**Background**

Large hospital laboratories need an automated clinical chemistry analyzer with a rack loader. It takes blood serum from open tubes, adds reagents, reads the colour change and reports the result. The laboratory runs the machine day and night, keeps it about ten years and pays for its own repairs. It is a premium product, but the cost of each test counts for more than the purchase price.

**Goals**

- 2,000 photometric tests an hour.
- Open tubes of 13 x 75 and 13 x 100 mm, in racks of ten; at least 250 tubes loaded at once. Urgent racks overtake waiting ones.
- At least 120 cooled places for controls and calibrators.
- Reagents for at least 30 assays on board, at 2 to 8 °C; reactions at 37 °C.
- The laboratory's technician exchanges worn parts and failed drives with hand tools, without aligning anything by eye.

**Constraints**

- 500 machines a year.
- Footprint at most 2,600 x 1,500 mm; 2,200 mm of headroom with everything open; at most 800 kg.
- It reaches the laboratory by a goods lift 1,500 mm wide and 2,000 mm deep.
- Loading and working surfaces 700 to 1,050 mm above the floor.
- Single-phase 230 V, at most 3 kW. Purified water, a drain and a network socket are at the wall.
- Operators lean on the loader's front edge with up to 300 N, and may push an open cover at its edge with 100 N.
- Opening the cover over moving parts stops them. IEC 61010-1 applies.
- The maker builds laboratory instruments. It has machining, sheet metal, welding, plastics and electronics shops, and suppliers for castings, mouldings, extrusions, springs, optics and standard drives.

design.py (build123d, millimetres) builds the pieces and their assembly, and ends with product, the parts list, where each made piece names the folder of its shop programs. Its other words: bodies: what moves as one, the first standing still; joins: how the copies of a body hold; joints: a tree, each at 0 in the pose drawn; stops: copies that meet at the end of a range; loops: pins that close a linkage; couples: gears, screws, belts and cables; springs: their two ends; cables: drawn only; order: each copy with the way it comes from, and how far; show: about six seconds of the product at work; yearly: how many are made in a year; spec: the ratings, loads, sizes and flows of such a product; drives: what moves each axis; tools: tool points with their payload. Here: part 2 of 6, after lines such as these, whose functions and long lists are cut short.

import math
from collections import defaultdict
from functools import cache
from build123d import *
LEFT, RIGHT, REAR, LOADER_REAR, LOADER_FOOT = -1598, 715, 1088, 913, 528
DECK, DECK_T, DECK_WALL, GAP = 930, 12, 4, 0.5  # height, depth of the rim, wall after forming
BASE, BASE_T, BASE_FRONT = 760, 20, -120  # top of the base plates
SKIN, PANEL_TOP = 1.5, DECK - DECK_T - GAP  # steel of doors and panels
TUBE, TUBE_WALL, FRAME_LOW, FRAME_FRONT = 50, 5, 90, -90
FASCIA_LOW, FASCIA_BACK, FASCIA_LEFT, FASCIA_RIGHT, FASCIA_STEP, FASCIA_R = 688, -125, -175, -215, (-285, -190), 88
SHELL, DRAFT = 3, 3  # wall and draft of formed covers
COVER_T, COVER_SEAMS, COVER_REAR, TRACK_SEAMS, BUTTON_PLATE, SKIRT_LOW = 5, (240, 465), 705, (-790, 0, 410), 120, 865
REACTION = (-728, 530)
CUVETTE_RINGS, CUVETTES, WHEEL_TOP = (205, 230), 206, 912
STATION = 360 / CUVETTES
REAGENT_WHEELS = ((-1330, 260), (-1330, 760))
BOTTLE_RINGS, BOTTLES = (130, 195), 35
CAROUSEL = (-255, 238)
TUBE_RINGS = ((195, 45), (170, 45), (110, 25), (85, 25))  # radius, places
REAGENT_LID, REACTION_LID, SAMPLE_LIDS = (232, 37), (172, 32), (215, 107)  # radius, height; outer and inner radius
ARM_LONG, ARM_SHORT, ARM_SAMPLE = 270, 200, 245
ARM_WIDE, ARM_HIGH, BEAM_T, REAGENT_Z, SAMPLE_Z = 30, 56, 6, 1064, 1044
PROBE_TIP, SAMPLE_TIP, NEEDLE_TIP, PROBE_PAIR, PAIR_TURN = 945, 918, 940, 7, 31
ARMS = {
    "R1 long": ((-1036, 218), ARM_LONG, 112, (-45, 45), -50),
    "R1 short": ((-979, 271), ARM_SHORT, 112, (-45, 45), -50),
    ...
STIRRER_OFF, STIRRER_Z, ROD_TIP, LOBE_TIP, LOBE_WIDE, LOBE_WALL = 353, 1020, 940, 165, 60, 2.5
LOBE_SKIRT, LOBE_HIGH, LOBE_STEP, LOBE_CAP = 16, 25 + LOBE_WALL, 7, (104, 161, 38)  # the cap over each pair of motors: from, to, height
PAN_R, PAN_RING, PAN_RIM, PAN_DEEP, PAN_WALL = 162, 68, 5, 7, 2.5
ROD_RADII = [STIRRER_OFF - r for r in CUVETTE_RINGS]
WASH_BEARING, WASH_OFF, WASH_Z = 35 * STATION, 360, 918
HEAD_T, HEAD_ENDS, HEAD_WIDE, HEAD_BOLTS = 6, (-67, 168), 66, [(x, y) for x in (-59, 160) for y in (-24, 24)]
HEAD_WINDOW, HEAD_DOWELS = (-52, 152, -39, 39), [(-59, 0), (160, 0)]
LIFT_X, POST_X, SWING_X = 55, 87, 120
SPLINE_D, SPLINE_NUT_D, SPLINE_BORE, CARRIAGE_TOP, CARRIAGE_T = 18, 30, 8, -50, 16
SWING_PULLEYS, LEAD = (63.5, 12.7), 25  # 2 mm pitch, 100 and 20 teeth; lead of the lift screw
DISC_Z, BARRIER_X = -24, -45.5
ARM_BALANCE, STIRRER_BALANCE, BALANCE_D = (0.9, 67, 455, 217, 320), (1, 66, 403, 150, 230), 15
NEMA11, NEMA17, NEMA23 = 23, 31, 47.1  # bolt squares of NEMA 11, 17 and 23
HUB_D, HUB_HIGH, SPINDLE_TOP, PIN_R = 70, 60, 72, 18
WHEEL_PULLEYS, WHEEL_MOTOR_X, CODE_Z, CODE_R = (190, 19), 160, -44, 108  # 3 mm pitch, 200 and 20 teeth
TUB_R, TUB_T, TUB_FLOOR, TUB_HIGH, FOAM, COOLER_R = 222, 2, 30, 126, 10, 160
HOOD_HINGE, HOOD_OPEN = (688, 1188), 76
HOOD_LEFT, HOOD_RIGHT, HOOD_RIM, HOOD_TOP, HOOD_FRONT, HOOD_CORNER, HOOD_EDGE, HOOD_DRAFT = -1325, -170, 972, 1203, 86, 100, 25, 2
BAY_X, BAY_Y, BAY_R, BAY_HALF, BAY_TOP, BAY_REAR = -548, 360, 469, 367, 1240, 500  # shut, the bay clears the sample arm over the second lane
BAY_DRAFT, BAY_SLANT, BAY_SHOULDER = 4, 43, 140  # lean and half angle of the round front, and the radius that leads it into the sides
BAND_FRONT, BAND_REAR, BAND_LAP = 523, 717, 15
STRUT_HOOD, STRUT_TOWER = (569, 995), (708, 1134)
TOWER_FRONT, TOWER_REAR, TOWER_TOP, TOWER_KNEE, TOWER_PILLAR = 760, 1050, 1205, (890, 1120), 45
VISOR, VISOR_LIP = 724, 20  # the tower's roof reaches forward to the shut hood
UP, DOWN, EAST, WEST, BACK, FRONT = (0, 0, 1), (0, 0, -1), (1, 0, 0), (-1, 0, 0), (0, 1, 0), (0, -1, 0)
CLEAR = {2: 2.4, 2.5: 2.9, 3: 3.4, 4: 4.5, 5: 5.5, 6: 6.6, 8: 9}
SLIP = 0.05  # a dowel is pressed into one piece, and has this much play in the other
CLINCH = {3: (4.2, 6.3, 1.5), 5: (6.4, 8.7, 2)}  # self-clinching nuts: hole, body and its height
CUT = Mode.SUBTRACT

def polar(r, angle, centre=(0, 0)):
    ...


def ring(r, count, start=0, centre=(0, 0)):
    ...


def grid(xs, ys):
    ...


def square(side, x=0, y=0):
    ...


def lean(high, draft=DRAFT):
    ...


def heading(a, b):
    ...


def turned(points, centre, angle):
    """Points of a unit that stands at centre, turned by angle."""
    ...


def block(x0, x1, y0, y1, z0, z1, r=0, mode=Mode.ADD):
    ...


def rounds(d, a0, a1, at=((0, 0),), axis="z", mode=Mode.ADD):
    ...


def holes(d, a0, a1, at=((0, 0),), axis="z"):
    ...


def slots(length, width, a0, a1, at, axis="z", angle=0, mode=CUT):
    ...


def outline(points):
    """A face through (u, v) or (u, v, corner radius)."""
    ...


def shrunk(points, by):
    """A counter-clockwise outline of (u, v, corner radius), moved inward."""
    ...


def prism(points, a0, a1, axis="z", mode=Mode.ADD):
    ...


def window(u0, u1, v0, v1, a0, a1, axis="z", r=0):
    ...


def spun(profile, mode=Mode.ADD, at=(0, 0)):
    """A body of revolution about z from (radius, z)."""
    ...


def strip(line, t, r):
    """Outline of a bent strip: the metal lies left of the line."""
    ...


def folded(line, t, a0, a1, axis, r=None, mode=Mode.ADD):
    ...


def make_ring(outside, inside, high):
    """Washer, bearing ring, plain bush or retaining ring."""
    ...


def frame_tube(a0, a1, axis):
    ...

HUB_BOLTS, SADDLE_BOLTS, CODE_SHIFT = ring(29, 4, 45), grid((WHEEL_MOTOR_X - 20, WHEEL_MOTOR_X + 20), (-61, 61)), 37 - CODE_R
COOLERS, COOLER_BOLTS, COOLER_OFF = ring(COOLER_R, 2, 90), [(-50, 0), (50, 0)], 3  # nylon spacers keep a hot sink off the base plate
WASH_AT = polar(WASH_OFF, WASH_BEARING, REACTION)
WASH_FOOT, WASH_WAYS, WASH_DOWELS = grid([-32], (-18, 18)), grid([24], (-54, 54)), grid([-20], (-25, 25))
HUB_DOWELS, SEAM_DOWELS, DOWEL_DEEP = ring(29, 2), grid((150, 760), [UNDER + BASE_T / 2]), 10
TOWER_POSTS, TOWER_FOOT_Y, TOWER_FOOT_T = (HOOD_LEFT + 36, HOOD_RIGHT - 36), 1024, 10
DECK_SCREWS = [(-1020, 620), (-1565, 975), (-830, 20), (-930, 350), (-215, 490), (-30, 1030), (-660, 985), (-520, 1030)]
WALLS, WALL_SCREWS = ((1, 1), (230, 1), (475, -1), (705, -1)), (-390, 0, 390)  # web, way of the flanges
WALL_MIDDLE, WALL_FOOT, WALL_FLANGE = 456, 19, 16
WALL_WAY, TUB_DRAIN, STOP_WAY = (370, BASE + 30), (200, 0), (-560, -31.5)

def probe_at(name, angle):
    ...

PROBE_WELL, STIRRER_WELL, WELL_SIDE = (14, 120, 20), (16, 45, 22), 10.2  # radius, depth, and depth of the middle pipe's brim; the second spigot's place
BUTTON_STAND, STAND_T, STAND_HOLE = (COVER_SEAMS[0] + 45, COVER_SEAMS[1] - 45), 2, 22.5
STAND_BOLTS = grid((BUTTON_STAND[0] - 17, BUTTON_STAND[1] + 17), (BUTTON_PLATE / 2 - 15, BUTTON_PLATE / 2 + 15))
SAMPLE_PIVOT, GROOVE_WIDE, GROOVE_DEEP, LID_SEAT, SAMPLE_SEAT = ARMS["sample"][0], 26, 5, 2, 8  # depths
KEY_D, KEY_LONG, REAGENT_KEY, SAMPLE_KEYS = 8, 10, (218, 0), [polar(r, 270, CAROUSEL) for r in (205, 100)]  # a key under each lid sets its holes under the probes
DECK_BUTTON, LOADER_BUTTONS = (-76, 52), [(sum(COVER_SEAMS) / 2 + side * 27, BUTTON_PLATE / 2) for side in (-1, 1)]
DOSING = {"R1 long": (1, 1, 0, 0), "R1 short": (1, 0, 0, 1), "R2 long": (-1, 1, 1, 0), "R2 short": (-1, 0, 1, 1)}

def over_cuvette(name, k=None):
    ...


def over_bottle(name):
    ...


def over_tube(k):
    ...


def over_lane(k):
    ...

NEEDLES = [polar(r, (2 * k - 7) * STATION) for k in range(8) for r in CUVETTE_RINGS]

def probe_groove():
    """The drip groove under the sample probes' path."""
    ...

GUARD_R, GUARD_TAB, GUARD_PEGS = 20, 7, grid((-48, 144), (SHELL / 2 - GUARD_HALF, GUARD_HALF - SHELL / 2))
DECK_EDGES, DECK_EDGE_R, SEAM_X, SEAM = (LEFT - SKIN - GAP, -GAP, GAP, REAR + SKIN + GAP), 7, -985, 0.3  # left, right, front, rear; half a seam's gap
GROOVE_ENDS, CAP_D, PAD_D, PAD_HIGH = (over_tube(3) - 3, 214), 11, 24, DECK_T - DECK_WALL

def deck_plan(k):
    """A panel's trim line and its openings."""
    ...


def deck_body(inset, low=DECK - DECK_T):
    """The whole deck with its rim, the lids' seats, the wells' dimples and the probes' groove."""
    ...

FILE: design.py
@cache
def make_deck_panel(k):
    low = DECK - DECK_T
    with BuildPart() as part:
        add(deck_body(0))
        add(deck_body(DECK_WALL, low - 8), mode=CUT)
        extrude(Pos(0, 0, low - 1) * deck_plan(k), DECK_T + 2, dir=UP, mode=Mode.INTERSECT)
        holes(8, low, DECK, [probe_at(name, over_cuvette(name)) for name in DOSING] + turned(NEEDLES, REACTION, WASH_BEARING) + turned(GUARD_PEGS, WASH_AT, WASH_BEARING + 180))
        holes(12, low, DECK, [probe_at("sample", over_cuvette("sample", ring_)) for ring_ in (0, 1)] + [(-715, 160)])
        holes(22, low, DECK, [(-645, 85), DECK_BUTTON])
        holes(18, low, DECK, turned(WASH_WAYS, WASH_AT, WASH_BEARING + 180))
        holes(CAP_D, low, DECK, DECK_SCREWS)
    return part.part


def make_deck_pad():
    # Bonded under a panel; it takes the head of a capped screw
    return make_ring(PAD_D, CLEAR[5], PAD_HIGH)


def make_screw_cap():
    with BuildPart() as part:
        spun([(0, -1.2), (4.9, -1.2), (4.9, -3), (CAP_D / 2 - 0.2, -3), (CAP_D / 2, -2.5), (CAP_D / 2, 0), (0, 0)])
    return part.part


# Bonded under one panel, a strip closes the seam and carries the next: across, and along y
SEAM_STRIPS = {"Long seam strip": (SEAM_X - 16, SEAM_X + 16, 12, 735), "Short seam strip": (SAMPLE_PIVOT[0] - 10, SAMPLE_PIVOT[0] + 10, 12, 144)}
STRIP_T = 6


def make_seam_strip(name):
    with BuildPart() as part:
        block(*SEAM_STRIPS[name], DECK - DECK_WALL - STRIP_T, DECK - DECK_WALL, r=2)
        holes(25, 0, DECK, [arm[0] for arm in ARMS.values()])
    return part.part


def dent(at, length, wide, deep, top, grow=0, angle=90):
    """A finger scoop: the rim of a wheel pressed into the face at top."""
    r = (wide * wide / 4 + deep * deep) / (2 * deep)
    big = (length * length / 4 + deep * deep) / (2 * deep)
    scoop = Solid.make_torus(big - r, r + grow)
    return Pos(*at, top - deep + big) * Rot(0, 0, angle) * Rot(90, 0, 0) * Rot(0, 0, 90) * scoop


def scoop_rims(lid):
    return [edge for wire in lid.faces().filter_by(Plane.XY).sort_by(Axis.Z)[-1].inner_wires() for edge in wire.edges()]


def lid_blank(r, high, inset, low):
    slope = 0.55
    foot = r - inset * math.hypot(1, slope)
    spun([(0, low), (foot - slope * low, low), (foot - slope * (high - inset), high - inset, 12 - inset), (0, high - inset)])


BITE_AT, BITE_R, BITE_FLOOR, BITE_BEARINGS = 172, 120, 9, (26, -30)
LID_TURNS, HATCH_SCOOP = (33, 0), (polar(141, 205), 115)  # each lid is a half with the hollow, toward its own x, and a hatch for changing bottles; the scoop's place and heading
ANGULAR_BITE = [(115, -235, 20), (300, -235, 20), (300, 50, 20), (102, 94, 20), (32, 10, 24), (32, -98, 24)]  # the rear lid's hollow, at its floor
BITE_RIM = (26, 6, 30)  # its raised rim: width from the floor's edge, height over the lid, and lean
LID_FOAM, HATCH_FOAM = (212, 6), (200, 12)  # radius, thickness


def bite_turn(wheel):
    return BITE_BEARINGS[wheel] - LID_TURNS[wheel]


def round_bite_body(inset, low):
    r, high = REAGENT_LID
    with BuildPart() as body:
        lid_blank(r, high, inset, low)
        foot = BITE_R + 0.8 * inset
        spun([(0, BITE_FLOOR - inset), (foot, BITE_FLOOR - inset, 5 + inset), (foot + lean(high + inset, 12), high + BITE_FLOOR), (0, high + BITE_FLOOR)], CUT, (BITE_AT, 0))
        fillet(body.edges(Select.NEW), 7 - inset)
    return body.part.rotate(Axis.Z, bite_turn(0))


def angular_bite_body(inset, low):
    (r, high), (wide, over, slope), sunk = REAGENT_LID, BITE_RIM, 10
    with BuildPart() as rim:
        extrude(Pos(0, 0, high - sunk) * outline(shrunk(ANGULAR_BITE, inset / math.cos(math.radians(slope)) - wide - lean(sunk, slope))), sunk + over - inset, taper=slope)
        fillet(rim.faces().sort_by(Axis.Z)[-1].edges(), 5 - inset)
        lid_blank(r, high, inset, low)
    with BuildPart() as hollow:
        extrude(Pos(0, 0, BITE_FLOOR - inset) * outline(shrunk(ANGULAR_BITE, -0.8 * inset)), high + over, taper=-12)
        fillet(hollow.faces().sort_by(Axis.Z)[0].edges(), 5 + inset)
    with BuildPart() as body:
        lid_blank(r, high + over, inset, low)
        add(hollow.part, mode=CUT)
        fillet(body.edges(Select.NEW), 5 - inset)
        add(rim.part, mode=Mode.INTERSECT)
    return body.part


def reagent_lid_body(wheel, inset, low=0):
    return (round_bite_body, angular_bite_body)[wheel](inset, low)


def hatch_body(inset, low=0):
    (r, high), (at, angle) = REAGENT_LID, HATCH_SCOOP
    with BuildPart() as body:
        lid_blank(r, high, inset, low)
        add(dent(at, 110, 50, 14, high, inset, angle), mode=CUT)
        fillet(scoop_rims(body), 7 - inset)
    return body.part


def lid_holes(wheel):
    """Where the two probes pass a lid."""
    x, y = REAGENT_WHEELS[wheel]
    probes = [probe_at(name, over_bottle(name)) for name, job in DOSING.items() if job[2] == wheel]
    return turned([(u - x, v - y) for u, v in probes], (0, 0), -LID_TURNS[wheel])


@cache
def make_reagent_lid(wheel):
    with BuildPart() as part:
        add(reagent_lid_body(wheel, 0))
        add(reagent_lid_body(wheel, SHELL), mode=CUT)
        split(bisect_by=Plane.YZ.offset(GAP), keep=Keep.TOP)
        holes(12, 0, BITE_FLOOR + 1, lid_holes(wheel))
    return part.part


def make_reagent_hatch():
    with BuildPart() as part:
        add(hatch_body(0))
        add(hatch_body(SHELL), mode=CUT)
        split(bisect_by=Plane.YZ.offset(-GAP), keep=Keep.BOTTOM)
    return part.part


def half_round(r, side):
    return [(side, -r), (side * r, -r, r - 2), (side * r, r, r - 2), (side, r)]


@cache
def make_lid_foam(wheel):
    # Lines a reagent lid
    with BuildPart() as part:
        prism(half_round(LID_FOAM[0], 1), 0, LID_FOAM[1])
        holes(14, 0, LID_FOAM[1], lid_holes(wheel))
    return part.part


SCOOP_ROOM = [(*p, 30) for p in turned([(-62, -34), (62, -34), (62, 34), (-62, 34)], *HATCH_SCOOP)]


def make_hatch_foam():
    with BuildPart() as part:
        prism(half_round(HATCH_FOAM[0], -1), 0, HATCH_FOAM[1])
        prism(SCOOP_ROOM, 0, HATCH_FOAM[1], mode=CUT)
    return part.part


def make_lid_key():
    with BuildPart() as part:
        rounds(KEY_D, -KEY_LONG, 0)
    return part.part


def reaction_lid_body(inset, low=0):
    r, high = REACTION_LID
    with BuildPart() as body:
        lid_blank(r, high, inset, low)
        for x in (-45, 45):
            add(dent((x, 0), 190, 62, 18, high, inset), mode=CUT)
        fillet(scoop_rims(body), 7 - inset)
    return body.part


def make_reaction_lid():
    with BuildPart() as part:
        add(reaction_lid_body(0))
        add(reaction_lid_body(SHELL), mode=CUT)
    return part.part


SCOOPS, SCOOP, INNER_SCOOP = [(CAROUSEL[0] + side * 152, CAROUSEL[1]) for side in (-1, 1)], (100, 44, 6), (116, 66, 4.5)  # length, width, depth


def make_sample_lid():
    outer, inner = SAMPLE_LIDS
    with BuildPart() as part:
        rounds(2 * outer, DECK - 8, DECK, [CAROUSEL])
        holes(2 * inner + 2, DECK - 6, DECK, [CAROUSEL])
        holes(2 * inner - 10, DECK - 8, DECK, [CAROUSEL])
        holes(KEY_D + 1, DECK - 8, DECK, SAMPLE_KEYS[1:])
        probe_groove()
        for at in SCOOPS:
            add(dent(at, *SCOOP, DECK), mode=CUT)
        holes(14, DECK - 8, DECK, [probe_at("sample", over_tube(k)) for k in (0, 1)])
    return part.part


def make_inner_sample_lid():
    with BuildPart() as part:
        rounds(2 * SAMPLE_LIDS[1], DECK - 6, DECK, [CAROUSEL])
        add(dent(CAROUSEL, *INNER_SCOOP, DECK), mode=CUT)
        with BuildSketch(Plane.XY.offset(DECK - 6)):
            SlotArc(Edge.make_three_point_arc(*(polar(ARM_SAMPLE, a, SAMPLE_PIVOT) for a in (over_tube(3), over_tube(2), over_tube(1)))), 18)
        extrude(amount=6, mode=CUT)
    return part.part


def make_button():
    """Lit push button for a 22 mm hole."""
    with BuildPart() as part:
        spun([(0, -30), (9, -30), (9, -20), (11, -20), (11, 0), (16, 0), (15, 3), (11.5, 3), (11, 1.5), (10.5, 4), (0, 5)])
    return part.part


# ---------------------------------------------------------------- black covers
COVER_LOW = DECK - COVER_T
TRACK_COVERS = list(zip((LEFT - SKIN, *TRACK_SEAMS), (*TRACK_SEAMS, RIGHT + GAP)))


@cache
def make_track_cover(k):
    x0, x1 = TRACK_COVERS[k]
    with BuildPart() as part:
        block(x0 + GAP, x1 - GAP, FASCIA_BACK + GAP, -GAP, COVER_LOW, DECK, r=1)
        if k < 2:
            holes(16, COVER_LOW, DECK, [((x0 + x1) / 2, -75)])
        if k == 1:
            a, b = (probe_at("sample", over_lane(lane)) for lane in (0, 1))
            slots(math.dist(a, b) + 24, 24, COVER_LOW, DECK, [((a[0] + b[0]) / 2, (a[1] + b[1]) / 2)], angle=heading(a, b))
    return part.part


def make_unload_cover():
    with BuildPart() as part:
        block(2 * GAP, COVER_SEAMS[0] - 1, GAP, COVER_REAR - GAP, COVER_LOW, DECK, r=1)
        slots(50, 28, COVER_LOW, DECK, [(COVER_SEAMS[0] / 2, COVER_REAR)])  # for a finger to lift it
    return part.part


def make_middle_cover():
    with BuildPart() as part:
        block(COVER_SEAMS[0] + 1, COVER_SEAMS[1] - 1, BUTTON_PLATE + GAP, COVER_REAR - GAP, COVER_LOW, DECK, r=1)
        slots(110, 22, COVER_LOW, DECK, [(sum(COVER_SEAMS) / 2, 410)], angle=90)
    return part.part


def make_feed_cover():
    with BuildPart() as part:
        folded([(RIGHT, SKIRT_LOW), (RIGHT, DECK), (COVER_SEAMS[1] + 1, DECK)], COVER_T, 1.5, COVER_REAR - GAP, "y")
    return part.part


def make_button_plate():
    with BuildPart() as part:
        block(COVER_SEAMS[0], COVER_SEAMS[1], GAP, BUTTON_PLATE - GAP, COVER_LOW, DECK, r=1)
        holes(22, COVER_LOW, DECK, LOADER_BUTTONS)
    return part.part


def make_button_stand():
    # The buttons' nuts clamp their plate to it
    (x0, x1), (y0, y1), t = BUTTON_STAND, (BUTTON_PLATE / 2 - 25, BUTTON_PLATE / 2 + 25), STAND_T
    with BuildPart() as part:
        folded([(x0 - 26, BASE), (x0, BASE), (x0, COVER_LOW - t), (x1, COVER_LOW - t), (x1, BASE), (x1 + 26, BASE)], t, y0, y1, "y")
        holes(STAND_HOLE, COVER_LOW - t, COVER_LOW, LOADER_BUTTONS)
        holes(CLINCH[5][0], BASE, BASE + t, STAND_BOLTS)
    return part.part


def make_loader_ledge():
    with BuildPart() as part:
        block(2 * GAP, RIGHT, COVER_REAR + GAP, LOADER_REAR + SKIN, COVER_LOW, DECK, r=2)
    return part.part


def make_ledge_cleat():
    # Lies between the middle walls and against the rear panel, and keeps the ledge in place
    with BuildPart() as part:
        block(WALLS[1][0] + WALL_FLANGE + GAP, WALLS[2][0] - WALL_FLANGE - GAP, LOADER_REAR - 40, LOADER_REAR - GAP, COVER_LOW - COVER_T, COVER_LOW, r=2)
    return part.part


# ---------------------------------------------------------------- hood, drawn shut
PANE_T, BOND = 5.2, 0.1  # wall after forming, and glue line
PANE_IN = SHELL + BOND  # the pane lies inside the band


def hood_body(inset, low=HOOD_RIM, rear=BAND_FRONT + BAND_LAP):
    """The low roof, and the round bay with its raised roof."""
    def main(k):
        i = inset + lean((low, HOOD_TOP - inset)[k] - HOOD_RIM, HOOD_DRAFT)
        return [(HOOD_LEFT + i, rear + 60), (HOOD_LEFT + i, HOOD_FRONT + i, HOOD_CORNER - i), (HOOD_RIGHT - i, HOOD_FRONT + i, 60 - i), (HOOD_RIGHT - i, rear + 60)]

    def bay(k):
        half, r = (size - inset - lean((low, BAY_TOP - inset)[k] - HOOD_RIM, draft) for size, draft in ((BAY_HALF, HOOD_DRAFT), (BAY_R, BAY_DRAFT)))
        i, foot = BAY_HALF - half, r / math.cos(math.radians(BAY_SLANT))
        knee = BAY_Y - foot + half * math.tan(math.radians(BAY_SLANT))
        return [(BAY_X - half, BAY_REAR - i, 50 - i), (BAY_X - half, knee, BAY_SHOULDER - i), (BAY_X, BAY_Y - foot, r), (BAY_X + half, knee, BAY_SHOULDER - i), (BAY_X + half, BAY_REAR - i, 50 - i)]

    with BuildPart() as body:
        add(drafted(main, low, HOOD_TOP - inset, HOOD_EDGE + 1 - inset))  # a little rounder than the band, so that it beds on the flats
        add(drafted(bay, low, BAY_TOP - inset, HOOD_EDGE - inset))
        fillet([e for e in body.edges(Select.NEW) if e.center().Z > low + 1], 8 + inset)
        block(HOOD_LEFT - 50, 0, rear, rear + 100, low - 1, BAY_TOP, mode=CUT)
    return body.part


def make_hood_pane():
    with BuildPart() as part:
        add(hood_body(PANE_IN))
        add(hood_body(PANE_IN + PANE_T), mode=CUT)
    return part.part


HINGE_XS, HOOD_BEAM_Y = (HOOD_LEFT + 130, HOOD_RIGHT - 130), HOOD_HINGE[0] - 60
HINGE_ARM_T, HINGE_BRACKET_T, HINGE_EYE, HINGE_FLANGE, HINGE_HEEL, HINGE_STOP_D = 12, 10, 9, 1, 20, 6
BAR_T, BAR_LEGS, STRUT_XS = 2.5, (HOOD_LEFT + 13, HOOD_RIGHT - 13), (HOOD_LEFT + 24.5, HOOD_RIGHT - 24.5)
# The shut hood rests by the feet of its legs on two short buffers, each on a spacer, with its rim clear of the reagent lid
BUFFER_XS, BUFFER_Z, BUFFER_HIGH, BUFFER_POST = (BAR_LEGS[0] + BAR_T / 2, BAR_LEGS[1] - BAR_T / 2), 990, 10, 40
BAR_REAR = TOWER_FRONT - BUFFER_POST - BUFFER_HIGH
# A magnet on the hood's right leg closes the safety switch in the pillar
MAGNET_T, MAGNET_LONG, SWITCH_LONG, SWITCH_OUT = 10, 26, 70, TOWER_FRONT - BAR_REAR - 3
HOOD_SWITCH, MAGNET_END = (BAR_LEGS[1] - BAR_T - MAGNET_T / 2, 1080), BAR_REAR
MAGNET_BOLTS = grid((MAGNET_END - 20, MAGNET_END - 8), [HOOD_SWITCH[1]])


def make_hood_band():
    i = lean(HOOD_TOP - HOOD_RIM, HOOD_DRAFT)
    with BuildPart() as part:
        folded([(HOOD_RIGHT, HOOD_RIM), (HOOD_RIGHT - i, HOOD_TOP), (HOOD_LEFT + i, HOOD_TOP), (HOOD_LEFT, HOOD_RIM)], SHELL, BAND_FRONT, BAND_REAR, "y", HOOD_EDGE - SHELL)
    return part.part


def make_hood_bar():
    """Lines the band, and carries hinges and gas springs."""
    top, low = HOOD_TOP - SHELL, STRUT_HOOD[1] - 16
    with BuildPart() as part:
        folded([(BAR_LEGS[1], low), (BAR_LEGS[1], top), (BAR_LEGS[0], top), (BAR_LEGS[0], low)], BAR_T, STRUT_HOOD[0] - 16, BAR_REAR, "y", 18)
        holes(3, BAR_LEGS[1] - BAR_T, BAR_LEGS[1], MAGNET_BOLTS, "x")
        holes(CLEAR[6], HOOD_LEFT, HOOD_RIGHT, [STRUT_HOOD], "x")
    return part.part


HOOD_BEAM = (30, 15)


def make_hood_beam():
    """Stitch welded under the bar, 30 in 150 on both sides; it carries the gas springs' push over to the hinges."""
    (wide, high), y, top = HOOD_BEAM, HOOD_BEAM_Y, HOOD_TOP - SHELL - BAR_T
    with BuildPart() as part:
        block(BAR_LEGS[0] + 21, BAR_LEGS[1] - 21, y - wide / 2, y + wide / 2, top - high, top)
    return part.part


def make_band_liner():
    """Bonded under the beam; it gives the band its plain underside."""
    top = HOOD_TOP - SHELL - BAR_T - HOOD_BEAM[1]
    with BuildPart() as part:
        block(BAR_LEGS[0] + 22, BAR_LEGS[1] - 22, BAND_FRONT + BAND_LAP + 2, BAND_REAR - 8, top - SHELL, top, r=3)
        for x, side in zip(HINGE_XS, (-1, 1)):  # the hinges pass
            window(x - 12, x + 12, HOOD_BEAM_Y - 17, BAND_REAR, top - SHELL, top, r=2)
            window(x + 5 * side - 15, x + 5 * side + 15, HOOD_HINGE[0] - 30, BAND_REAR, top - SHELL, top, r=3)
    return part.part


def make_hood_magnet():
    x, z = HOOD_SWITCH
    with BuildPart() as part:
        block(x - MAGNET_T / 2, x + MAGNET_T / 2, MAGNET_END - MAGNET_LONG, MAGNET_END, z - 6.5, z + 6.5, r=1)
        holes(CLEAR[3], x - MAGNET_T, x + MAGNET_T, MAGNET_BOLTS, "x")
    return part.part


PACKER_ZS, PACKER_HALF = (1030, 1170), 48
PACKER = [(0, z) for z in PACKER_ZS] + [(HOOD_LEFT + SHELL + BOND + lean(z - HOOD_RIM, HOOD_DRAFT) - BAR_LEGS[0], z) for z in PACKER_ZS[::-1]]


def make_hood_packer():
    """Bonded between a leg of the bar and the band's leaning side, so that the hood's weight passes through the sides."""
    with BuildPart() as part:
        prism(PACKER, -PACKER_HALF, PACKER_HALF, "y")
    return part.part


def make_hinge_arm():
    """Curves from under the hood's beam back to the pin; a dowel in its heel lands on the bracket when the hood is open."""
    eye, foot = HINGE_EYE, HOOD_TOP - SHELL - BAR_T - HOOD_BEAM[1] - HOOD_HINGE[1]
    front, heel = HOOD_BEAM_Y - HOOD_HINGE[0] - 10, HINGE_HEEL + 8
    plan = [(front, foot), (front, -44, 36), (eye, -44, 32), (eye, -eye + 1, 2), (heel, -eye + 1, 6), (heel, eye, 6), (-eye, eye, eye), (-eye, -25, 18), (front + 19, -25, 18), (front + 19, foot)]
    with BuildPart() as part:
        prism(plan, -HINGE_ARM_T / 2, HINGE_ARM_T / 2, "x")
        holes(10, -HINGE_ARM_T, HINGE_ARM_T, axis="x")
        holes(HINGE_STOP_D, -HINGE_ARM_T, HINGE_ARM_T, [(HINGE_HEEL, 0)], "x")
    return part.part


def make_hinge_bracket():
    """A swan's neck, welded under the tower's beam; it reaches round the band's rear edge up to the pin."""
    (y, z), eye, flank, under = HOOD_HINGE, HINGE_EYE, -HINGE_STOP_D / 2, BEAM_Z - TUBE / 2
    down = (z - under + flank * math.cos(math.radians(HOOD_OPEN))) / math.sin(math.radians(HOOD_OPEN))
    neck = turned([(down, flank), (eye + 2, flank), (eye + 2, eye), (-eye, eye), (-eye, -23), (down + 13, -23)], HOOD_HINGE, -HOOD_OPEN)
    low = neck[-1][1]
    with BuildPart() as part:
        prism([(*p, r) for p, r in zip(neck, (5, 2, 8, eye, 20, 18))] + [(BEAM_Y + 14, low, 4), (BEAM_Y + 14, under)], -HINGE_BRACKET_T / 2, HINGE_BRACKET_T / 2, "x")
        holes(6, -HINGE_BRACKET_T, HINGE_BRACKET_T, [HOOD_HINGE], "x")
    return part.part


def make_hinge_bush():
    with BuildPart() as part:
        spun([(4.03, -HINGE_FLANGE), (7.5, -HINGE_FLANGE), (7.5, 0), (5, 0), (5, HINGE_ARM_T - 0.5), (4.7, HINGE_ARM_T), (4.03, HINGE_ARM_T)])
    return part.part


def make_buffer():
    with BuildPart() as part:
        spun([(0, -8), (2.5, -8), (2.5, 0), (8, 0), (8, BUFFER_HIGH, 2), (0, BUFFER_HIGH)])
    return part.part


STRUT_ROD, PISTON = 148, 6
STRUT_OPEN = math.dist(turned([(STRUT_HOOD[0] - HOOD_HINGE[0], STRUT_HOOD[1] - HOOD_HINGE[1])], HOOD_HINGE, -HOOD_OPEN)[0], STRUT_TOWER)


def make_strut_cylinder():
    """Gas spring, along z from its eye; its piston meets the guide when the hood is open."""
    guide = STRUT_OPEN - STRUT_ROD + PISTON
    with BuildPart() as part:
        spun([(0, 6), (3.5, 6), (3.5, 10), (7, 12), (7, 150), (3.05, 150), (3.05, guide), (5.55, guide), (5.55, 20), (0, 20)])
        rounds(16, -4, 4, axis="x")
        holes(8.1, -4, 4, axis="x")
    return part.part


def make_strut_rod():
    with BuildPart() as part:
        rounds(6, 6, STRUT_ROD)
        rounds(11, STRUT_ROD - PISTON, STRUT_ROD)
        rounds(16, -4, 4, axis="x")
        holes(8.1, -4, 4, axis="x")
    return part.part


def make_strut_stud():
    """Shoulder screw 8 x 13.2, M6."""
    with BuildPart() as part:
        spun([(0, -8), (3, -8), (3, 0), (4, 0), (4, 13.2), (6.5, 13.2), (6.5, 15.5), (0, 15.5)])
    return part.part


# ---------------------------------------------------------------- tower
def make_tower_post():
    (y, z), rear, top = STRUT_TOWER, TOWER_FOOT_Y + 20, TOWER_TOP - SKIN - 1
    with BuildPart() as part:
        prism([(rear - 40, BASE + TOWER_FOOT_T), (rear, BASE + TOWER_FOOT_T), (rear, TOWER_KNEE[1] - 4), (TOWER_KNEE[0] - 4, top), (TOWER_FRONT + 4, top), (TOWER_FRONT + 4, z + 12),
               (y - 12, z + 12, 10), (y - 12, z - 12, 10), (900, z - 12, 60), (rear - 40, 1060, 60)], -3, 3, "x")
        holes(6, -3, 3, [STRUT_TOWER], "x")
    return part.part


def make_tower_foot():
    with BuildPart() as part:
        block(-32, 32, -22, 22, 0, TOWER_FOOT_T, r=6)
        holes(6, 0, TOWER_FOOT_T, [(-20, 0), (20, 0)])
    return part.part


BEAM_Y, BEAM_Z = TOWER_FRONT + SKIN + TUBE / 2, TOWER_TOP - SKIN - TUBE / 2


def make_tower_beam():
    with BuildPart() as part:
        frame_tube(TOWER_POSTS[0] + 3, TOWER_POSTS[1] - 3, "x")
    return part.part


TOWER_LINE = [(TOWER_REAR, DECK), (TOWER_REAR, TOWER_KNEE[1]), (TOWER_KNEE[0], TOWER_TOP), (VISOR, TOWER_TOP), (VISOR, TOWER_TOP - VISOR_LIP)]


def make_tower_roof():
    with BuildPart() as part:
        folded(TOWER_LINE, SKIN, HOOD_LEFT + SKIN, HOOD_RIGHT - SKIN, "x")
    return part.part


@cache
def make_tower_cheek(side):
    """The left one bridges the second reagent lid."""
    x, low, pillar = (HOOD_RIGHT, DECK, 1120) if side > 0 else (HOOD_LEFT, HOOD_RIM, 1120)
    line = [(x - side * TOWER_PILLAR, TOWER_FRONT), (x, TOWER_FRONT), (x, TOWER_FRONT + 10)]
    foot = [(TOWER_FRONT + 4, low)] + ([] if side > 0 else [(TOWER_FOOT_Y - 24, low, 10), (TOWER_FOOT_Y - 24, DECK)])
    with BuildPart() as part:
        prism(foot + [TOWER_LINE[0], *((*p, 3) for p in TOWER_LINE[1:]), (TOWER_FRONT, TOWER_TOP - 2 * VISOR_LIP, 10), (TOWER_FRONT, pillar + 3), (TOWER_FRONT + 4, pillar + 3)], min(x, x - side * SKIN), max(x, x - side * SKIN), "x")
        folded(line[::side], SKIN, low, pillar, "z")
        holes(CLEAR[5], TOWER_FRONT, TOWER_FRONT + SKIN, [(BUFFER_XS[side > 0], BUFFER_Z)], "y")
        if side > 0:
            holes(8.4, TOWER_FRONT, TOWER_FRONT + SKIN, [HOOD_SWITCH], "y")
    return part.part


# ---------------------------------------------------------------- swing and lift drive
HOUSING_BOLTS, HOUSING_DOWELS, BRACKET_BOLTS, DISC_BOLTS = ring(25, 4, 45), ring(25, 2, 90), grid([-37], (-12, 12)), ring(19, 2)


def make_head_plate():
    with BuildPart() as part:
        block(*HEAD_ENDS, -HEAD_WIDE / 2, HEAD_WIDE / 2, 0, HEAD_T, r=5)
        holes(38, 0, HEAD_T)
        holes(CLEAR[4], 0, HEAD_T, HOUSING_BOLTS)
        holes(22.3, 0, HEAD_T, [(LIFT_X, 0)])  # NEMA 17 pilot
        holes(CLEAR[3], 0, HEAD_T, square(NEMA17, LIFT_X))
        slots(26.3, 22.3, 0, HEAD_T, [(SWING_X, 0)])  # the swing motor slides, to tension its belt
        slots(8.4, 4.4, 0, HEAD_T, square(NEMA17, SWING_X))
        holes(CLEAR[5], 0, HEAD_T, HEAD_BOLTS + [(POST_X, 0)])
        holes(CLEAR[3], 0, HEAD_T, BRACKET_BOLTS)
        holes(3, 0, HEAD_T, HOUSING_DOWELS)
        holes(6 + SLIP, 0, HEAD_T, HEAD_DOWELS)
    return part.part


def make_spline_housing():
    with BuildPart() as part:
        spun([(21.5, 0), (29, 0), (29, 38), (27, 40), (10.5, 40), (10, 39.5), (10, 34), (19, 34), (19, 28), (21, 28), (21, 0.5)])  # seat for two 6806
        holes(4, 0, 12, HOUSING_BOLTS)
        holes(3 + SLIP, 0, 6, HOUSING_DOWELS)
    return part.part


def make_bearing_spacer():
    with BuildPart() as part:
        spun([(19, 0), (20.6, 0), (20.9, 0.3), (20.9, 13.7), (20.6, 14), (19, 14)])
    return part.part


def make_spline_nut():
    with BuildPart() as part:
        spun([(9.05, DISC_Z), (SPLINE_NUT_D / 2, DISC_Z), (SPLINE_NUT_D / 2, 34), (17.2, 34), (17.2, 37), (9.05, 37)])
        rounds(2.9, DISC_Z, 37, ring(SPLINE_D / 2, 2, 90))  # ball rows
    return part.part


@cache
def make_spline_shaft(length):
    """Hollow; length runs from the shoulder on the carriage's bearing to the one under the arm."""
    r, bore = SPLINE_D / 2, SPLINE_BORE / 2
    with BuildPart() as part:
        spun([(bore, -9), (7, -9), (7.5, -8.5), (7.5, -6), (7.15, -6), (7.15, -5), (7.5, -5), (7.5, 0), (r, 0), (r, length), (7, length), (7, length + 13), (bore, length + 13)])
        holes(3, 0, length, ring(r, 2, 90))
        block(6.3, 8, -8, 8, length, length + 13, mode=CUT)  # clocks the arm
    return part.part


def make_swing_pulley():
    r, bore = SWING_PULLEYS[0] / 2, SPLINE_NUT_D / 2
    with BuildPart() as part:
        spun([(bore, DISC_Z), (23, DISC_Z), (23, -15), (r + 2, -15), (r + 2, -14), (r, -14), (r, -6), (r + 2, -6), (r + 2, -5), (17.2, -5), (17.2, HEAD_T), (bore, HEAD_T)])
        holes(4, 0, 24, [(0, -19.5)], "y")
        holes(3, DISC_Z, DISC_Z + 8, DISC_BOLTS)
    return part.part


DISC_R, VANE_R = 30, 37


def make_swing_disc():
    """A vane over half the turn: its edge marks home, and light or dark tells on which side of home the arm stands."""
    with BuildPart() as part:
        with BuildSketch():
            Circle(VANE_R)
            split(bisect_by=Plane.XZ)
            Circle(DISC_R)
            Circle(11, mode=CUT)
            with Locations(*DISC_BOLTS):
                Circle(CLEAR[3] / 2, mode=CUT)
        extrude(amount=0.8)
    return part.part


BARRIER_Z = (DISC_Z - 0.4, -46)


def make_barrier_bracket():
    with BuildPart() as part:
        folded([(-30, 0), (BARRIER_X - 1.5, 0), (BARRIER_X - 1.5, -56)], 1.5, -18, 18, "y")
        holes(CLINCH[3][0], -2, 0, BRACKET_BOLTS)
        holes(CLEAR[3], BARRIER_X - 2, BARRIER_X, grid([0], BARRIER_Z), "x")
    return part.part


CARRIAGE_SEAT, KEEPER_BOLTS = 23.99, ring(15, 2, 45)  # 24 M7, for a 6802; two washers keep it in


def make_carriage():
    with BuildPart() as part:
        prism([(-38, -1), (-17, -1, 5), (-17, -17, 8), (20, -17, 10), (32, -13, 10), (POST_X + 11, -13, 6), (POST_X + 11, 13, 6), (32, 13, 10), (20, 17, 10), (-17, 17, 8), (-17, 1, 5), (-38, 1)], -CARRIAGE_T, 0)
        holes(CARRIAGE_SEAT, -5, 0)
        holes(22, -CARRIAGE_T, 0)
        holes(10.2, -CARRIAGE_T, 0, [(LIFT_X, 0)])
        holes(3, -CARRIAGE_T, 0, ring(8, 2, 0, (LIFT_X, 0)) + KEEPER_BOLTS)
        holes(12, -CARRIAGE_T, 0, [(POST_X, 0)])
    return part.part


@cache
def make_guide_post(long):
    with BuildPart() as part:
        spun([(0, -long), (4.5, -long), (5, 0.5 - long), (5, 0), (0, 0)])
        holes(5, -14, 0)
    return part.part


def make_balance_spring(wire, coils, free, fitted, post):
    return make_ring(BALANCE_D, BALANCE_D - 2 * wire, fitted)


SEAT_FLANGE, SEAT_SPIGOT, SLEEVE = 2, 3, (25, 21)  # the stop sleeve stands round the spring, so no coil meets its edge


def make_spring_seat():
    outer, inner = SLEEVE[0] / 2, SLEEVE[1] / 2 - 0.05
    with BuildPart() as part:
        spun([(5.1, -SEAT_SPIGOT - SEAT_FLANGE), (outer, -SEAT_SPIGOT - SEAT_FLANGE), (outer, -SEAT_SPIGOT), (inner, -SEAT_SPIGOT), (inner, -0.5), (inner - 0.5, 0), (5.1, 0)])
    return part.part


def make_stop_collar():
    with BuildPart() as part:
        spun([(5, 0), (10, 0), (10, 8), (5, 8)])
        holes(4, 0, 11, [(0, 4)], "y")
    return part.part


# ---------------------------------------------------------------- pipetting arms
def probes_of(reach):
    """Where the probes stand on an arm; the sample arm has two, one cuvette apart."""
    return [polar(side * PROBE_PAIR / 2, PAIR_TURN, (reach, 0)) for side in (-1, 1)] if reach == ARM_SAMPLE else [(reach, 0)]


def cover_posts(reach):
    return [(24, 0), (reach - 82, 0)]


LEVEL_BOARD, LEVEL_CORNER, LEVEL_HOLES, LEVEL_Z = (-68, 11.5, -12, 12), 11, [(-63, 0), (-13, 0)], 18  # from the probe
LEVEL_SOCKET, CRASH_BEAM = (-53, 5), turned(grid((9, -9), [-2]), (0, 0), PAIR_TURN)  # lamp and receiver: a probe's collar rises into the light between them
HEATER_X, HEATER_HIGH, HEATER_BOLTS = -122, 15, [(-20, -7.5), (20, 7.5)]  # from the probe
ARM_DRAFT, ARM_WALL, PROBE_D = 1, 2, 1.6

@cache
def make_arm_beam(reach):
    wide = ARM_WIDE - 2 * ARM_WALL - 1
    with BuildPart() as part:
        slots(reach + wide, wide, 0, BEAM_T, [(reach / 2, 0)], mode=Mode.ADD)
        with BuildSketch():
            Circle(7.1)
            with Locations((8.4, 0)):
                Rectangle(4, 16, mode=CUT)
        extrude(amount=BEAM_T, mode=CUT)
        slots(reach - 145, 6, 0, BEAM_T, [((reach - 66) / 2, 0)])
        holes(3, 0, BEAM_T, cover_posts(reach) + [(reach + x, y) for x, y in LEVEL_HOLES] + [(reach + HEATER_X + x, y) for x, y in HEATER_BOLTS if reach != ARM_SAMPLE])
        holes(5.5, 0, BEAM_T, probes_of(reach))
    return part.part


def arm_shell(reach, inset):
    """Body of an arm's cover, or with an inset the room in it."""
    r, top = ARM_WIDE / 2 - inset, ARM_HIGH - inset
    lean = top * math.tan(math.radians(ARM_DRAFT))
    with BuildPart() as body:
        half = [(0, 0), (r, 0), (r - lean, top, 7 - inset), (0, top)]
        for x in (0, reach):
            spun(half, at=(x, 0))
        prism([(-r, 0), *half[1:3], (lean - r, top, 7 - inset)], 0, reach, "x")
    return body.part


@cache
def make_arm_cover(reach):
    with BuildPart() as part:
        add(arm_shell(reach, 0))
        add(arm_shell(reach, ARM_WALL), mode=CUT)
        holes(CLEAR[3], ARM_HIGH - 3, ARM_HIGH, cover_posts(reach))
    return part.part


def make_probe_bush():
    # Insulates the probe, which senses the liquid by its capacitance, from the beam
    with BuildPart() as part:
        spun([(2.1, 0), (2.45, 0), (2.78, 0.5), (2.78, BEAM_T), (3.3, BEAM_T), (3.3, BEAM_T + 1), (2.1, BEAM_T + 1)])
    return part.part


def make_probe_hub():
    # Slides up in its bush when the probe strikes something; its spring leads the level signal to the board
    with BuildPart() as part:
        spun([(0.825, -9), (1.4, -9), (2, -7), (2, BEAM_T + 1), (3, BEAM_T + 1), (3, BEAM_T + 2), (1.5, BEAM_T + 2), (1.5, BEAM_T + 5), (0.825, BEAM_T + 5)])
    return part.part


PROBE_TOP, COLLAR_Z, UNION_TOP = LEVEL_Z + 8, LEVEL_Z + 2.1, LEVEL_Z + 13
FINE_TIP, FINE_LONG, SAMPLE_BORE = 0.7, 12, 0.4


def make_reagent_probe():
    return make_ring(PROBE_D, 0.8, REAGENT_Z + PROBE_TOP - PROBE_TIP)


def make_sample_probe():
    """Ground to a fine tip, which holds no drop."""
    long = SAMPLE_Z + PROBE_TOP - SAMPLE_TIP
    with BuildPart() as part:
        spun([(SAMPLE_BORE / 2, 0), (FINE_TIP / 2, 0), (PROBE_D / 2, FINE_LONG), (PROBE_D / 2, long), (SAMPLE_BORE / 2, long)])
    return part.part


def make_probe_union():
    # Swaged onto a probe's top, it grips the tube with a ferrule; its collar breaks the level board's light beam after 1.5 of rise
    with BuildPart() as part:
        spun([(PROBE_D / 2, COLLAR_Z), (2.5, COLLAR_Z), (2.5, COLLAR_Z + 3), (1.4, COLLAR_Z + 3), (1.4, UNION_TOP), (0.5, UNION_TOP), (0.5, PROBE_TOP), (PROBE_D / 2, PROBE_TOP)])
    return part.part


def make_reagent_heater():
    # The cold reagent is drawn up into its coil, and leaves at 37 C
    with BuildPart() as part:
        block(-25, 25, -11, 11, 0, HEATER_HIGH, r=3)
        holes(CLEAR[3], 0, HEATER_HIGH, HEATER_BOLTS)
    return part.part


PROBE_WAYS = [(0, 0)] + [(x - ARM_SAMPLE, y) for x, y in probes_of(ARM_SAMPLE)]


def make_level_board():
    with BuildPart() as part:
        block(*LEVEL_BOARD, 0, 1.6, r=LEVEL_CORNER)
        holes(3.2, 0, 1.6, LEVEL_HOLES)
        holes(2.2, 0, 1.6, PROBE_WAYS)
    return part.part


def make_deck_collar():
    with BuildPart() as part:
        spun([(9.5, -8), (11.6, -8), (11.9, -7.5), (11.9, 0), (14, 0), (14, 1), (12, 3), (9.5, 3)])
    return part.part


SPIGOT_LONG, HOSE_SPIGOT, LINE_SPIGOT = 14, (3.3, 2), (1.8, 0.8)  # outer and inner radius, for hoses of 6 and 3 mm bore


@cache
def make_well(r, deep, brim, rinsed_in_pipe):
    # A cup with a pipe in its middle; its flange lies in the deck. Rinse water wells up round a probe in the pipe and drains from the cup,
    # or rises round two rods in the cup and drains over the pipe's brim
    low, draft, end = r - lean(deep, 0.6), lean(deep - brim, 0.6), -deep - SPIGOT_LONG
    with BuildPart() as part:
        spun([(r, 0), (r + 4, 0), (r + 4, -2), (r + 2, -2), (low + 2, -deep - 2), (0, -deep - 2), (0, -deep), (5.5 - draft, -deep), (5.5, -brim), (6.5, -brim), (6.5 + draft, -deep), (low, -deep)])
        for x, (outer, inner) in zip((0, WELL_SIDE), (LINE_SPIGOT, HOSE_SPIGOT)[::1 if rinsed_in_pipe else -1]):
            spun([(0, end), (outer - 0.15, end), (outer, -deep - 2), (0, -deep - 2)], at=(x, 0))
            spun([(0, end), (inner, end), (inner + 0.15, -deep), (0, -deep)], CUT, (x, 0))
    return part.part


# ---------------------------------------------------------------- stirrers
def lobes(inset, tip=LOBE_TIP):
    half, points = LOBE_WIDE / 2, []
    for angle in (0, 120, 240):
        points += [(*p, half - 4) for p in turned([(tip, -half), (tip, half)], (0, 0), angle)] + [(*polar(58, angle + 60), 70)]
    return shrunk(points, inset)


ROD_PLACES, LOBE_POSTS = [p for r in ROD_RADII for p in ring(r, 3)], ring(82, 3)


def make_stirrer_plate():
    with BuildPart() as part:
        prism(lobes(0), 0, 6)
        with BuildSketch():
            Circle(7.1)
            with Locations((8.4, 0)):
                Rectangle(4, 16, mode=CUT)
        extrude(amount=6, mode=CUT)
        holes(8, 0, 6, ROD_PLACES)
        holes(3, 0, 6, LOBE_POSTS)
    return part.part


def drafted(plan, z0, z1, edge=0):
    """A body between the outlines plan(0) and plan(1), with its top edge rounded."""
    body = Solid.make_loft([Pos(0, 0, z) * outline(plan(k)).outer_wire() for k, z in enumerate((z0, z1))], ruled=True)
    return body.fillet(edge, body.faces().sort_by(Axis.Z)[-1].edges()) if edge else body


DOME = (42, 32, 44)  # radius at foot and top, height


def stirrer_shell(inset, low=0):
    """A skirt, a narrower tier on it, a cap at the end of each lobe and a dome in the middle."""
    (start, end, cap), half, inside = LOBE_CAP, LOBE_WIDE / 2 - LOBE_STEP + 2, LOBE_SKIRT - 8
    tier = lambda plan, z0, z1, edge: drafted(lambda k: plan(inset + lean((z0, z1 - inset)[k], 2)), z0, z1 - inset, edge - inset)
    with BuildPart() as body:
        add(tier(lobes, low, LOBE_SKIRT, 3))
        add(tier(lambda i: lobes(i + LOBE_STEP, end - 12), inside, LOBE_HIGH, 6))
        with PolarLocations(0, 3):
            add(tier(lambda i: shrunk([(start, -half, 10), (end, -half, 22), (end, half, 22), (start, half, 10)], i), inside, cap, 5))
        spun([(0, inside), (DOME[0] - inset, inside), (DOME[1] - inset, DOME[2] - inset, 12 - inset), (0, DOME[2] - inset)])
    return body.part


def make_stirrer_cover():
    with BuildPart() as part:
        add(stirrer_shell(0))
        add(stirrer_shell(LOBE_WALL), mode=CUT)
        holes(CLEAR[3], LOBE_HIGH - 3, LOBE_HIGH, LOBE_POSTS)
    return part.part


PAN_RELIEF = (80, 40, 0.4)  # under the flange, where it passes the sample lid's seat: bearing, arc, height
PAN_HOLE, PAN_KEY, PAN_WELLS = PAN_R - 3, (-PAN_R + 3.5, 0), [polar(sum(ROD_RADII) / 2, turn) for turn in (-120, 120)]


def make_stirrer_pan():
    """A ring trough between two rims; it hangs in the deck by its flange, and a key sets its two rod holes, which have lips, over the cuvettes. Drips run into the two wells."""
    w, floor, wall, ring_r, seat = PAN_WALL, -PAN_DEEP, PAN_HOLE - 0.3, PAN_RING, STIRRER_WELL[0] + 4.2
    with BuildPart() as part:
        spun([(12, -w), (ring_r - w - 0.2, -w), (ring_r - w + 0.1, floor - w), (wall - 0.3, floor - w, 1), (wall, 0), (PAN_R, 0), (PAN_R, 2, 0.5), (wall + 0.4, 2), (wall + 0.2, PAN_RIM - 0.4), (wall - 0.2, PAN_RIM), (wall - 1.6, PAN_RIM), (wall - 2, PAN_RIM - 0.4),
              (wall - 2.4, floor), (ring_r + 0.1, floor, 1), (ring_r - 0.3, PAN_RIM, 0.9), (ring_r - w, PAN_RIM, 0.9), (ring_r - w - 0.2, 0, 1), (12, 0)])
        relief = outline([(wall, 0), (PAN_R, 0), (PAN_R, PAN_RELIEF[2]), (wall, PAN_RELIEF[2])])
        revolve(Rot(0, 0, PAN_RELIEF[0]) * (Plane.XZ * relief), Axis.Z, PAN_RELIEF[1], mode=CUT)
        spun([(0, -DECK_WALL), (1.8, -DECK_WALL), (2, 0), (0, 0)], at=PAN_KEY)
        for r in ROD_RADII:
            spun([(0, floor), (5.8, floor), (5.6, floor + 3), (0, floor + 3)], at=(r, 0))
        for at in PAN_WELLS:
            spun([(0, floor - w - 2), (seat + 1.8, floor - w - 2), (seat + 2, floor - w), (0, floor - w)], at=at)
        holes(2 * seat, floor - 2, floor, PAN_WELLS)
        holes(2 * STIRRER_WELL[0] + 4.5, floor - w - 2, floor, PAN_WELLS)
        holes(8, floor - w, 0, grid(ROD_RADII, [0]))
    return part.part


def make_rod_motor():
    with BuildPart() as part:
        spun([(1.06, -6), (4, -6), (4, 0), (8, 0), (8, 22), (7, 23), (0, 23), (0, 10), (1.06, 10)])
    return part.part


ROD_D, ROD_SHAFT = 1.2, 2  # the paddle turns 0.8 clear of the cuvette's walls


def make_rod_shaft():
    with BuildPart() as part:
        rounds(ROD_SHAFT + 0.02, -13, 9.9)  # 2 s6
    return part.part


def make_rod_chuck():
    """Pressed onto the motor's shaft, so that it runs true."""
    rod, shaft = (ROD_D + 0.05) / 2, ROD_SHAFT / 2
    with BuildPart() as part:
        spun([(rod, 0), (2.5, 0), (3, 0.5), (3, 11.7), (2.7, 12), (shaft, 12), (shaft, 5.9), (shaft - 0.1, 5.9), (shaft - 0.1, 5.3), (rod, 5.15)])
        holes(2, 0, 3, [(0, 3)], "y")  # a set screw holds the rod, which is changed when it is worn
    return part.part


ROD_LONG, PADDLE = STIRRER_Z - 7.2 - ROD_TIP, 12


def make_stirring_rod():
    """Its lower end is flattened to a paddle."""
    flat, wide = 0.4 * ROD_D, 1.96 * ROD_D
    with BuildPart() as part:
        block(-flat / 2, flat / 2, -wide / 2, wide / 2, 0, PADDLE)
        rounds(ROD_D, PADDLE, ROD_LONG)
    return part.part


# ---------------------------------------------------------------- wheel hubs
def make_hub_housing():
    r, seat = HUB_D / 2, 46.98 / 2  # 47 N7, for two 6005
    with BuildPart() as part:
        spun([(24, 0), (r, 0), (r, HUB_HIGH - 1), (r - 1, HUB_HIGH), (24, HUB_HIGH), (seat, HUB_HIGH - 0.5), (seat, HUB_HIGH - 12), (21, HUB_HIGH - 12), (21, 12), (seat, 12), (seat, 0.5)])
        holes(5, 0, 15, HUB_BOLTS)
        holes(6 + SLIP, 0, 8, HUB_DOWELS)
    return part.part


def make_spindle():
    low, top = CODE_Z - 12, SPINDLE_TOP
    with BuildPart() as part:
        spun([(0, low), (12, low), (12.5, low + 0.5), (12.5, HUB_HIGH), (16, HUB_HIGH), (16, top - 6), (25, top - 6), (25, top), (8, top), (8, top + 3.5), (7.5, top + 4), (0, top + 4)])
        holes(8, top - 18, top + 4)
        holes(8, low, low + 20)
        holes(5, top - 6, top, [(PIN_R + 2, 0)])
        holes(5.2, 10.5, 13, [(0, CODE_Z - 7)], "y")  # takes the tip of the pulley's set screw
    return part.part


def make_hub_spacer():
    """Between the inner rings, so that the end screw doesn't load the balls."""
    with BuildPart() as part:
        spun([(12.6, 0), (15.7, 0), (16, 0.3), (16, HUB_HIGH - 24.3), (15.7, HUB_HIGH - 24), (12.9, HUB_HIGH - 24), (12.6, HUB_HIGH - 24.3)])
    return part.part


@cache
def make_v_ring(shaft):
    r = shaft / 2 - 0.5
    with BuildPart() as part:
        spun([(r, 0.8), (r + 5.5, 0), (r + 5.8, 0.8), (r + 3, 2.5), (r + 4.5, 2.8), (r + 4.5, 6), (r, 6)])
    return part.part


CODE_BOLTS = ring(36, 3)


def make_wheel_pulley():
    r, z = WHEEL_PULLEYS[0] / 2, CODE_Z
    with BuildPart() as part:
        spun([(12.5, z - 13), (25, z - 13), (25, z), (r + 2, z), (r + 2, z + 1), (r, z + 1), (r, z + 12), (r + 2, z + 12), (r + 2, z + 13), (r - 6, z + 13), (r - 6, z + 6), (20, z + 6), (16, z + 14), (16, 0), (12.5, 0)])
        holes(5, 0, 26, [(0, z - 7)], "y")
        holes(3, z, z + 6, CODE_BOLTS)
    return part.part


@cache
def make_code_disc(count):
    with BuildPart() as part:
        with BuildSketch():
            Circle(CODE_R)
            Circle(26, mode=CUT)
            with PolarLocations(CODE_R - 4, count, 180):
                Rectangle(5, 1.5, mode=CUT)
            with Locations((4 - CODE_R, 0)):
                Rectangle(5, 2.4, mode=CUT)  # the wide slot marks home
            with PolarLocations(70, 6):
                Circle(22, mode=CUT)
            with Locations(*CODE_BOLTS):
                Circle(CLEAR[3] / 2, mode=CUT)
        extrude(amount=0.8)
    return part.part


SADDLE_Z = CODE_Z - 8


def make_motor_saddle():
    x, top = WHEEL_MOTOR_X, -BASE_T - 3
    with BuildPart() as part:
        folded([(-72, top), (-45, top), (-45, SADDLE_Z), (45, SADDLE_Z), (45, top), (72, top)], 3, x - 32, x + 32, "x")
        holes(38.4, SADDLE_Z, SADDLE_Z + 3, [(x, 0)])  # NEMA 23 pilot
        holes(CLEAR[4], SADDLE_Z, SADDLE_Z + 3, square(NEMA23, x))
        slots(11.5, CLEAR[5], top, 0, SADDLE_BOLTS)  # it slides, to tension the belt
    return part.part


SPACERS = {"Wheel spacer": WHEEL_TOP - 6 - BASE - SPINDLE_TOP, "Carousel spacer": 23}


def make_wheel_spacer(name):
    """Lifts the reaction wheel, or the carousel's upper disc, over the spindle, and centres it."""
    high = SPACERS[name]
    with BuildPart() as part:
        spun([(8.55, 0), (25, 0), (25, high), (7.98, high), (7.98, high + 1.4), (7.6, high + 1.8), (4.5, high + 1.8), (4.5, 5), (8.05, 5), (8.05, 0.5)])
        holes(5.1, 0, 10, [(PIN_R + 2, 0)])
        holes(5, high - 8, high, [(PIN_R + 2, 0)])
    return part.part


# ---------------------------------------------------------------- cold tubs and trays
TUB_BOLTS = [(x + u, y) for x, y in COOLERS for u in (-18, 18)]


TUB_CORNER, JACKET_ARC, JACKET_HIGH = 8, 179.5, DECK - DECK_WALL - BASE - TUB_FLOOR  # the jacket meets the deck


def make_tub():
    with BuildPart() as part:
        spun(strip([(HUB_D / 2 + 0.5, 0), (TUB_R + TUB_T, 0), (TUB_R + TUB_T, TUB_HIGH)], TUB_T, TUB_CORNER))
        holes(CLEAR[4], 0, TUB_T, TUB_BOLTS)
        holes(8, 0, TUB_T, [TUB_DRAIN])
    return part.part


def make_foam_floor():
    with BuildPart() as part:
        rounds(2 * (TUB_R + TUB_T + FOAM), -FOAM, 0)
        holes(HUB_D + 1, -FOAM, 0)
        holes(61, -FOAM, 0, COOLERS)
        holes(16, -FOAM, 0, [TUB_DRAIN])
    return part.part


def make_foam_jacket():
    with BuildPart() as part:
        with BuildSketch(Plane.XZ):
            with Locations((TUB_R + TUB_T, 0)):
                Rectangle(FOAM, JACKET_HIGH, align=Align.MIN)
        revolve(axis=Axis.Z, revolution_arc=JACKET_ARC)
    return part.part


def make_drain_spigot():
    outer, inner = HOSE_SPIGOT
    with BuildPart() as part:
        spun([(inner, -22), (outer, -22), (outer, -1.5), (7, -1.5), (7, 0), (3.9, 0), (3.9, TUB_T), (inner, TUB_T)])
    return part.part


COOLER_Z = -BASE_T - COOLER_OFF


def make_cooler():
    """Thermoelectric unit: cold block above the base plate, fins and fan below."""
    z = COOLER_Z
    with BuildPart() as part:
        rounds(60, z, TUB_FLOOR)
        block(-58, 58, -40, 40, z - 6, z, r=5)
        for k in range(-4, 5):
            block(9 * k - 1.5, 9 * k + 1.5, -40, 40, z - 40, z - 6)
        block(-40, 40, -40, 40, z - 65, z - 40, r=6)
        holes(76, z - 65, z - 44)
        rounds(30, z - 65, z - 44)
        holes(CLEAR[5], z - 10, z, COOLER_BOLTS)
        holes(4, TUB_FLOOR - 10, TUB_FLOOR, [(-18, 0), (18, 0)])
    return part.part


TRAY_LOW, TRAY_HIGH, TRAY_RIM, TRAY_WALL, TRAY_HUB = -14, 34, 214, 3, 4.5


def make_reagent_tray():
    """A dish with a raised hub, a rib between the two rings of bottles, and a divider between each two bottles."""
    low, w, high = TRAY_LOW, TRAY_WALL, TRAY_HIGH
    with BuildPart() as part:
        spun([(8.1, 0), (44, 0), (48, low), (TRAY_RIM + w, low), (TRAY_RIM + w + 1, high), (TRAY_RIM + 1, high), (TRAY_RIM, low + w), (50.3, low + w), (46, TRAY_HUB), (8.2, TRAY_HUB)])
        spun([(78, low + 1), (81, low + 1), (80.3, high), (78.7, high)])
        spun([(147, low + 1), (149.2, low + 1), (148.7, high - 14), (147.5, high - 14)])
        with BuildPart(mode=Mode.PRIVATE) as divider:
            prism([(-1.1, low + 1), (1.1, low + 1), (0.6, high - 8), (-0.6, high - 8)], 79.5, TRAY_RIM + 2, "x")
        with PolarLocations(0, BOTTLES, 180 / BOTTLES):
            add(divider.part)
        holes(5.2, 0, 5, [(PIN_R + 2, 0)])
    return part.part


@cache
def make_bottle(which):
    """Wedge bottle, open, with its mouth on its ring."""
    r0, r1 = ((86, 146), (150, 212))[which]
    half = lambda r: r * math.tan(math.pi / BOTTLES) - 1.4
    with BuildPart() as part:
        for inset, mode in ((0, Mode.ADD), (1, CUT)):
            prism([(r0 + inset, inset - half(r0)), (r1 - inset, inset - half(r1)), (r1 - inset, half(r1) - inset), (r0 + inset, half(r0) - inset)], inset, 78 - inset, mode=mode)
        rounds(15, 78, 90, [(BOTTLE_RINGS[which], 0)])
        holes(13, 77, 90, [(BOTTLE_RINGS[which], 0)])
    return part.part


def make_knob(stud):
    with BuildPart() as part:
        spun([(0, -stud), (4, -stud), (4, 0), (16, 0), (16, 4), (10, 8), (10, 30), (20, 36), (20, 48), (17, 51), (0, 51)])
    return part.part


DISC_T, DISC_GAP, DISC_POSTS, DISC_SEAT = 2, 50, ring(140, 5), 6


@cache
def make_sample_disc(upper):
    """The tubes pass the upper disc and stand in the small holes of the lower one, which hangs from it; one of 75 stands 22 out."""
    with BuildPart() as part:
        with BuildSketch():
            Circle(205)
            Circle(8.1 if upper else 60, mode=CUT)
            for r, count in TUBE_RINGS:
                with PolarLocations(r, count):
                    Circle(6.7 if upper else DISC_SEAT / 2, mode=CUT)
            with Locations(*DISC_POSTS):
                Circle(CLEAR[4] / 2, mode=CUT)
            if upper:
                with Locations((PIN_R + 2, 0)):
                    Circle(2.6, mode=CUT)
                with PolarLocations(55, 2, 90):  # for two fingers to lift it out
                    Circle(12, mode=CUT)
        extrude(amount=DISC_T)
    return part.part


TUBE_R, TUBE_GLASS = 6.5, 0.8


def sunk(hole):
    """How far a tube's round bottom sinks into a hole."""
    return TUBE_R - math.sqrt(TUBE_R**2 - hole**2 / 4)


def make_sample_tube(long):
    inner = TUBE_R - TUBE_GLASS
    with BuildPart() as part:
        spun([(0, 0), (TUBE_R, 0, TUBE_R), (TUBE_R, long), (inner, long), (inner, TUBE_GLASS, inner), (0, TUBE_GLASS)])
    return part.part


# ---------------------------------------------------------------- reaction unit
RING_T, LIP, RING_RADII, SECTOR = 0.8, 1.5, (132, 241), CUVETTES // 4
# The screws' heads turn within the opening under the lid, so the deck has 2.9 over all that turns under it
RING_BOLTS = [polar(140, half + k * STATION) for half in (0, 180) for k in (5, 25, 45, 2 * SECTOR - 45, 2 * SECTOR - 25, 2 * SECTOR - 5)]


def make_reaction_wheel():
    with BuildPart() as part:
        rounds(376, 0, 6)
        holes(16, 0, 6)
        holes(5.1, 0, 6, [(PIN_R + 2, 0)])
        holes(70, 0, 6, ring(85, 6))
        holes(4, 0, 6, RING_BOLTS)
    return part.part


def cuvette_windows(long, wide, places):
    return [Rot(0, 0, k * STATION) * Pos(r, 0) * Wire.make_rect(long, wide) for r in CUVETTE_RINGS for k in places]


def bolt_holes(points):
    return [Pos(*p) * Wire.make_circle(CLEAR[4] / 2) for p in points]
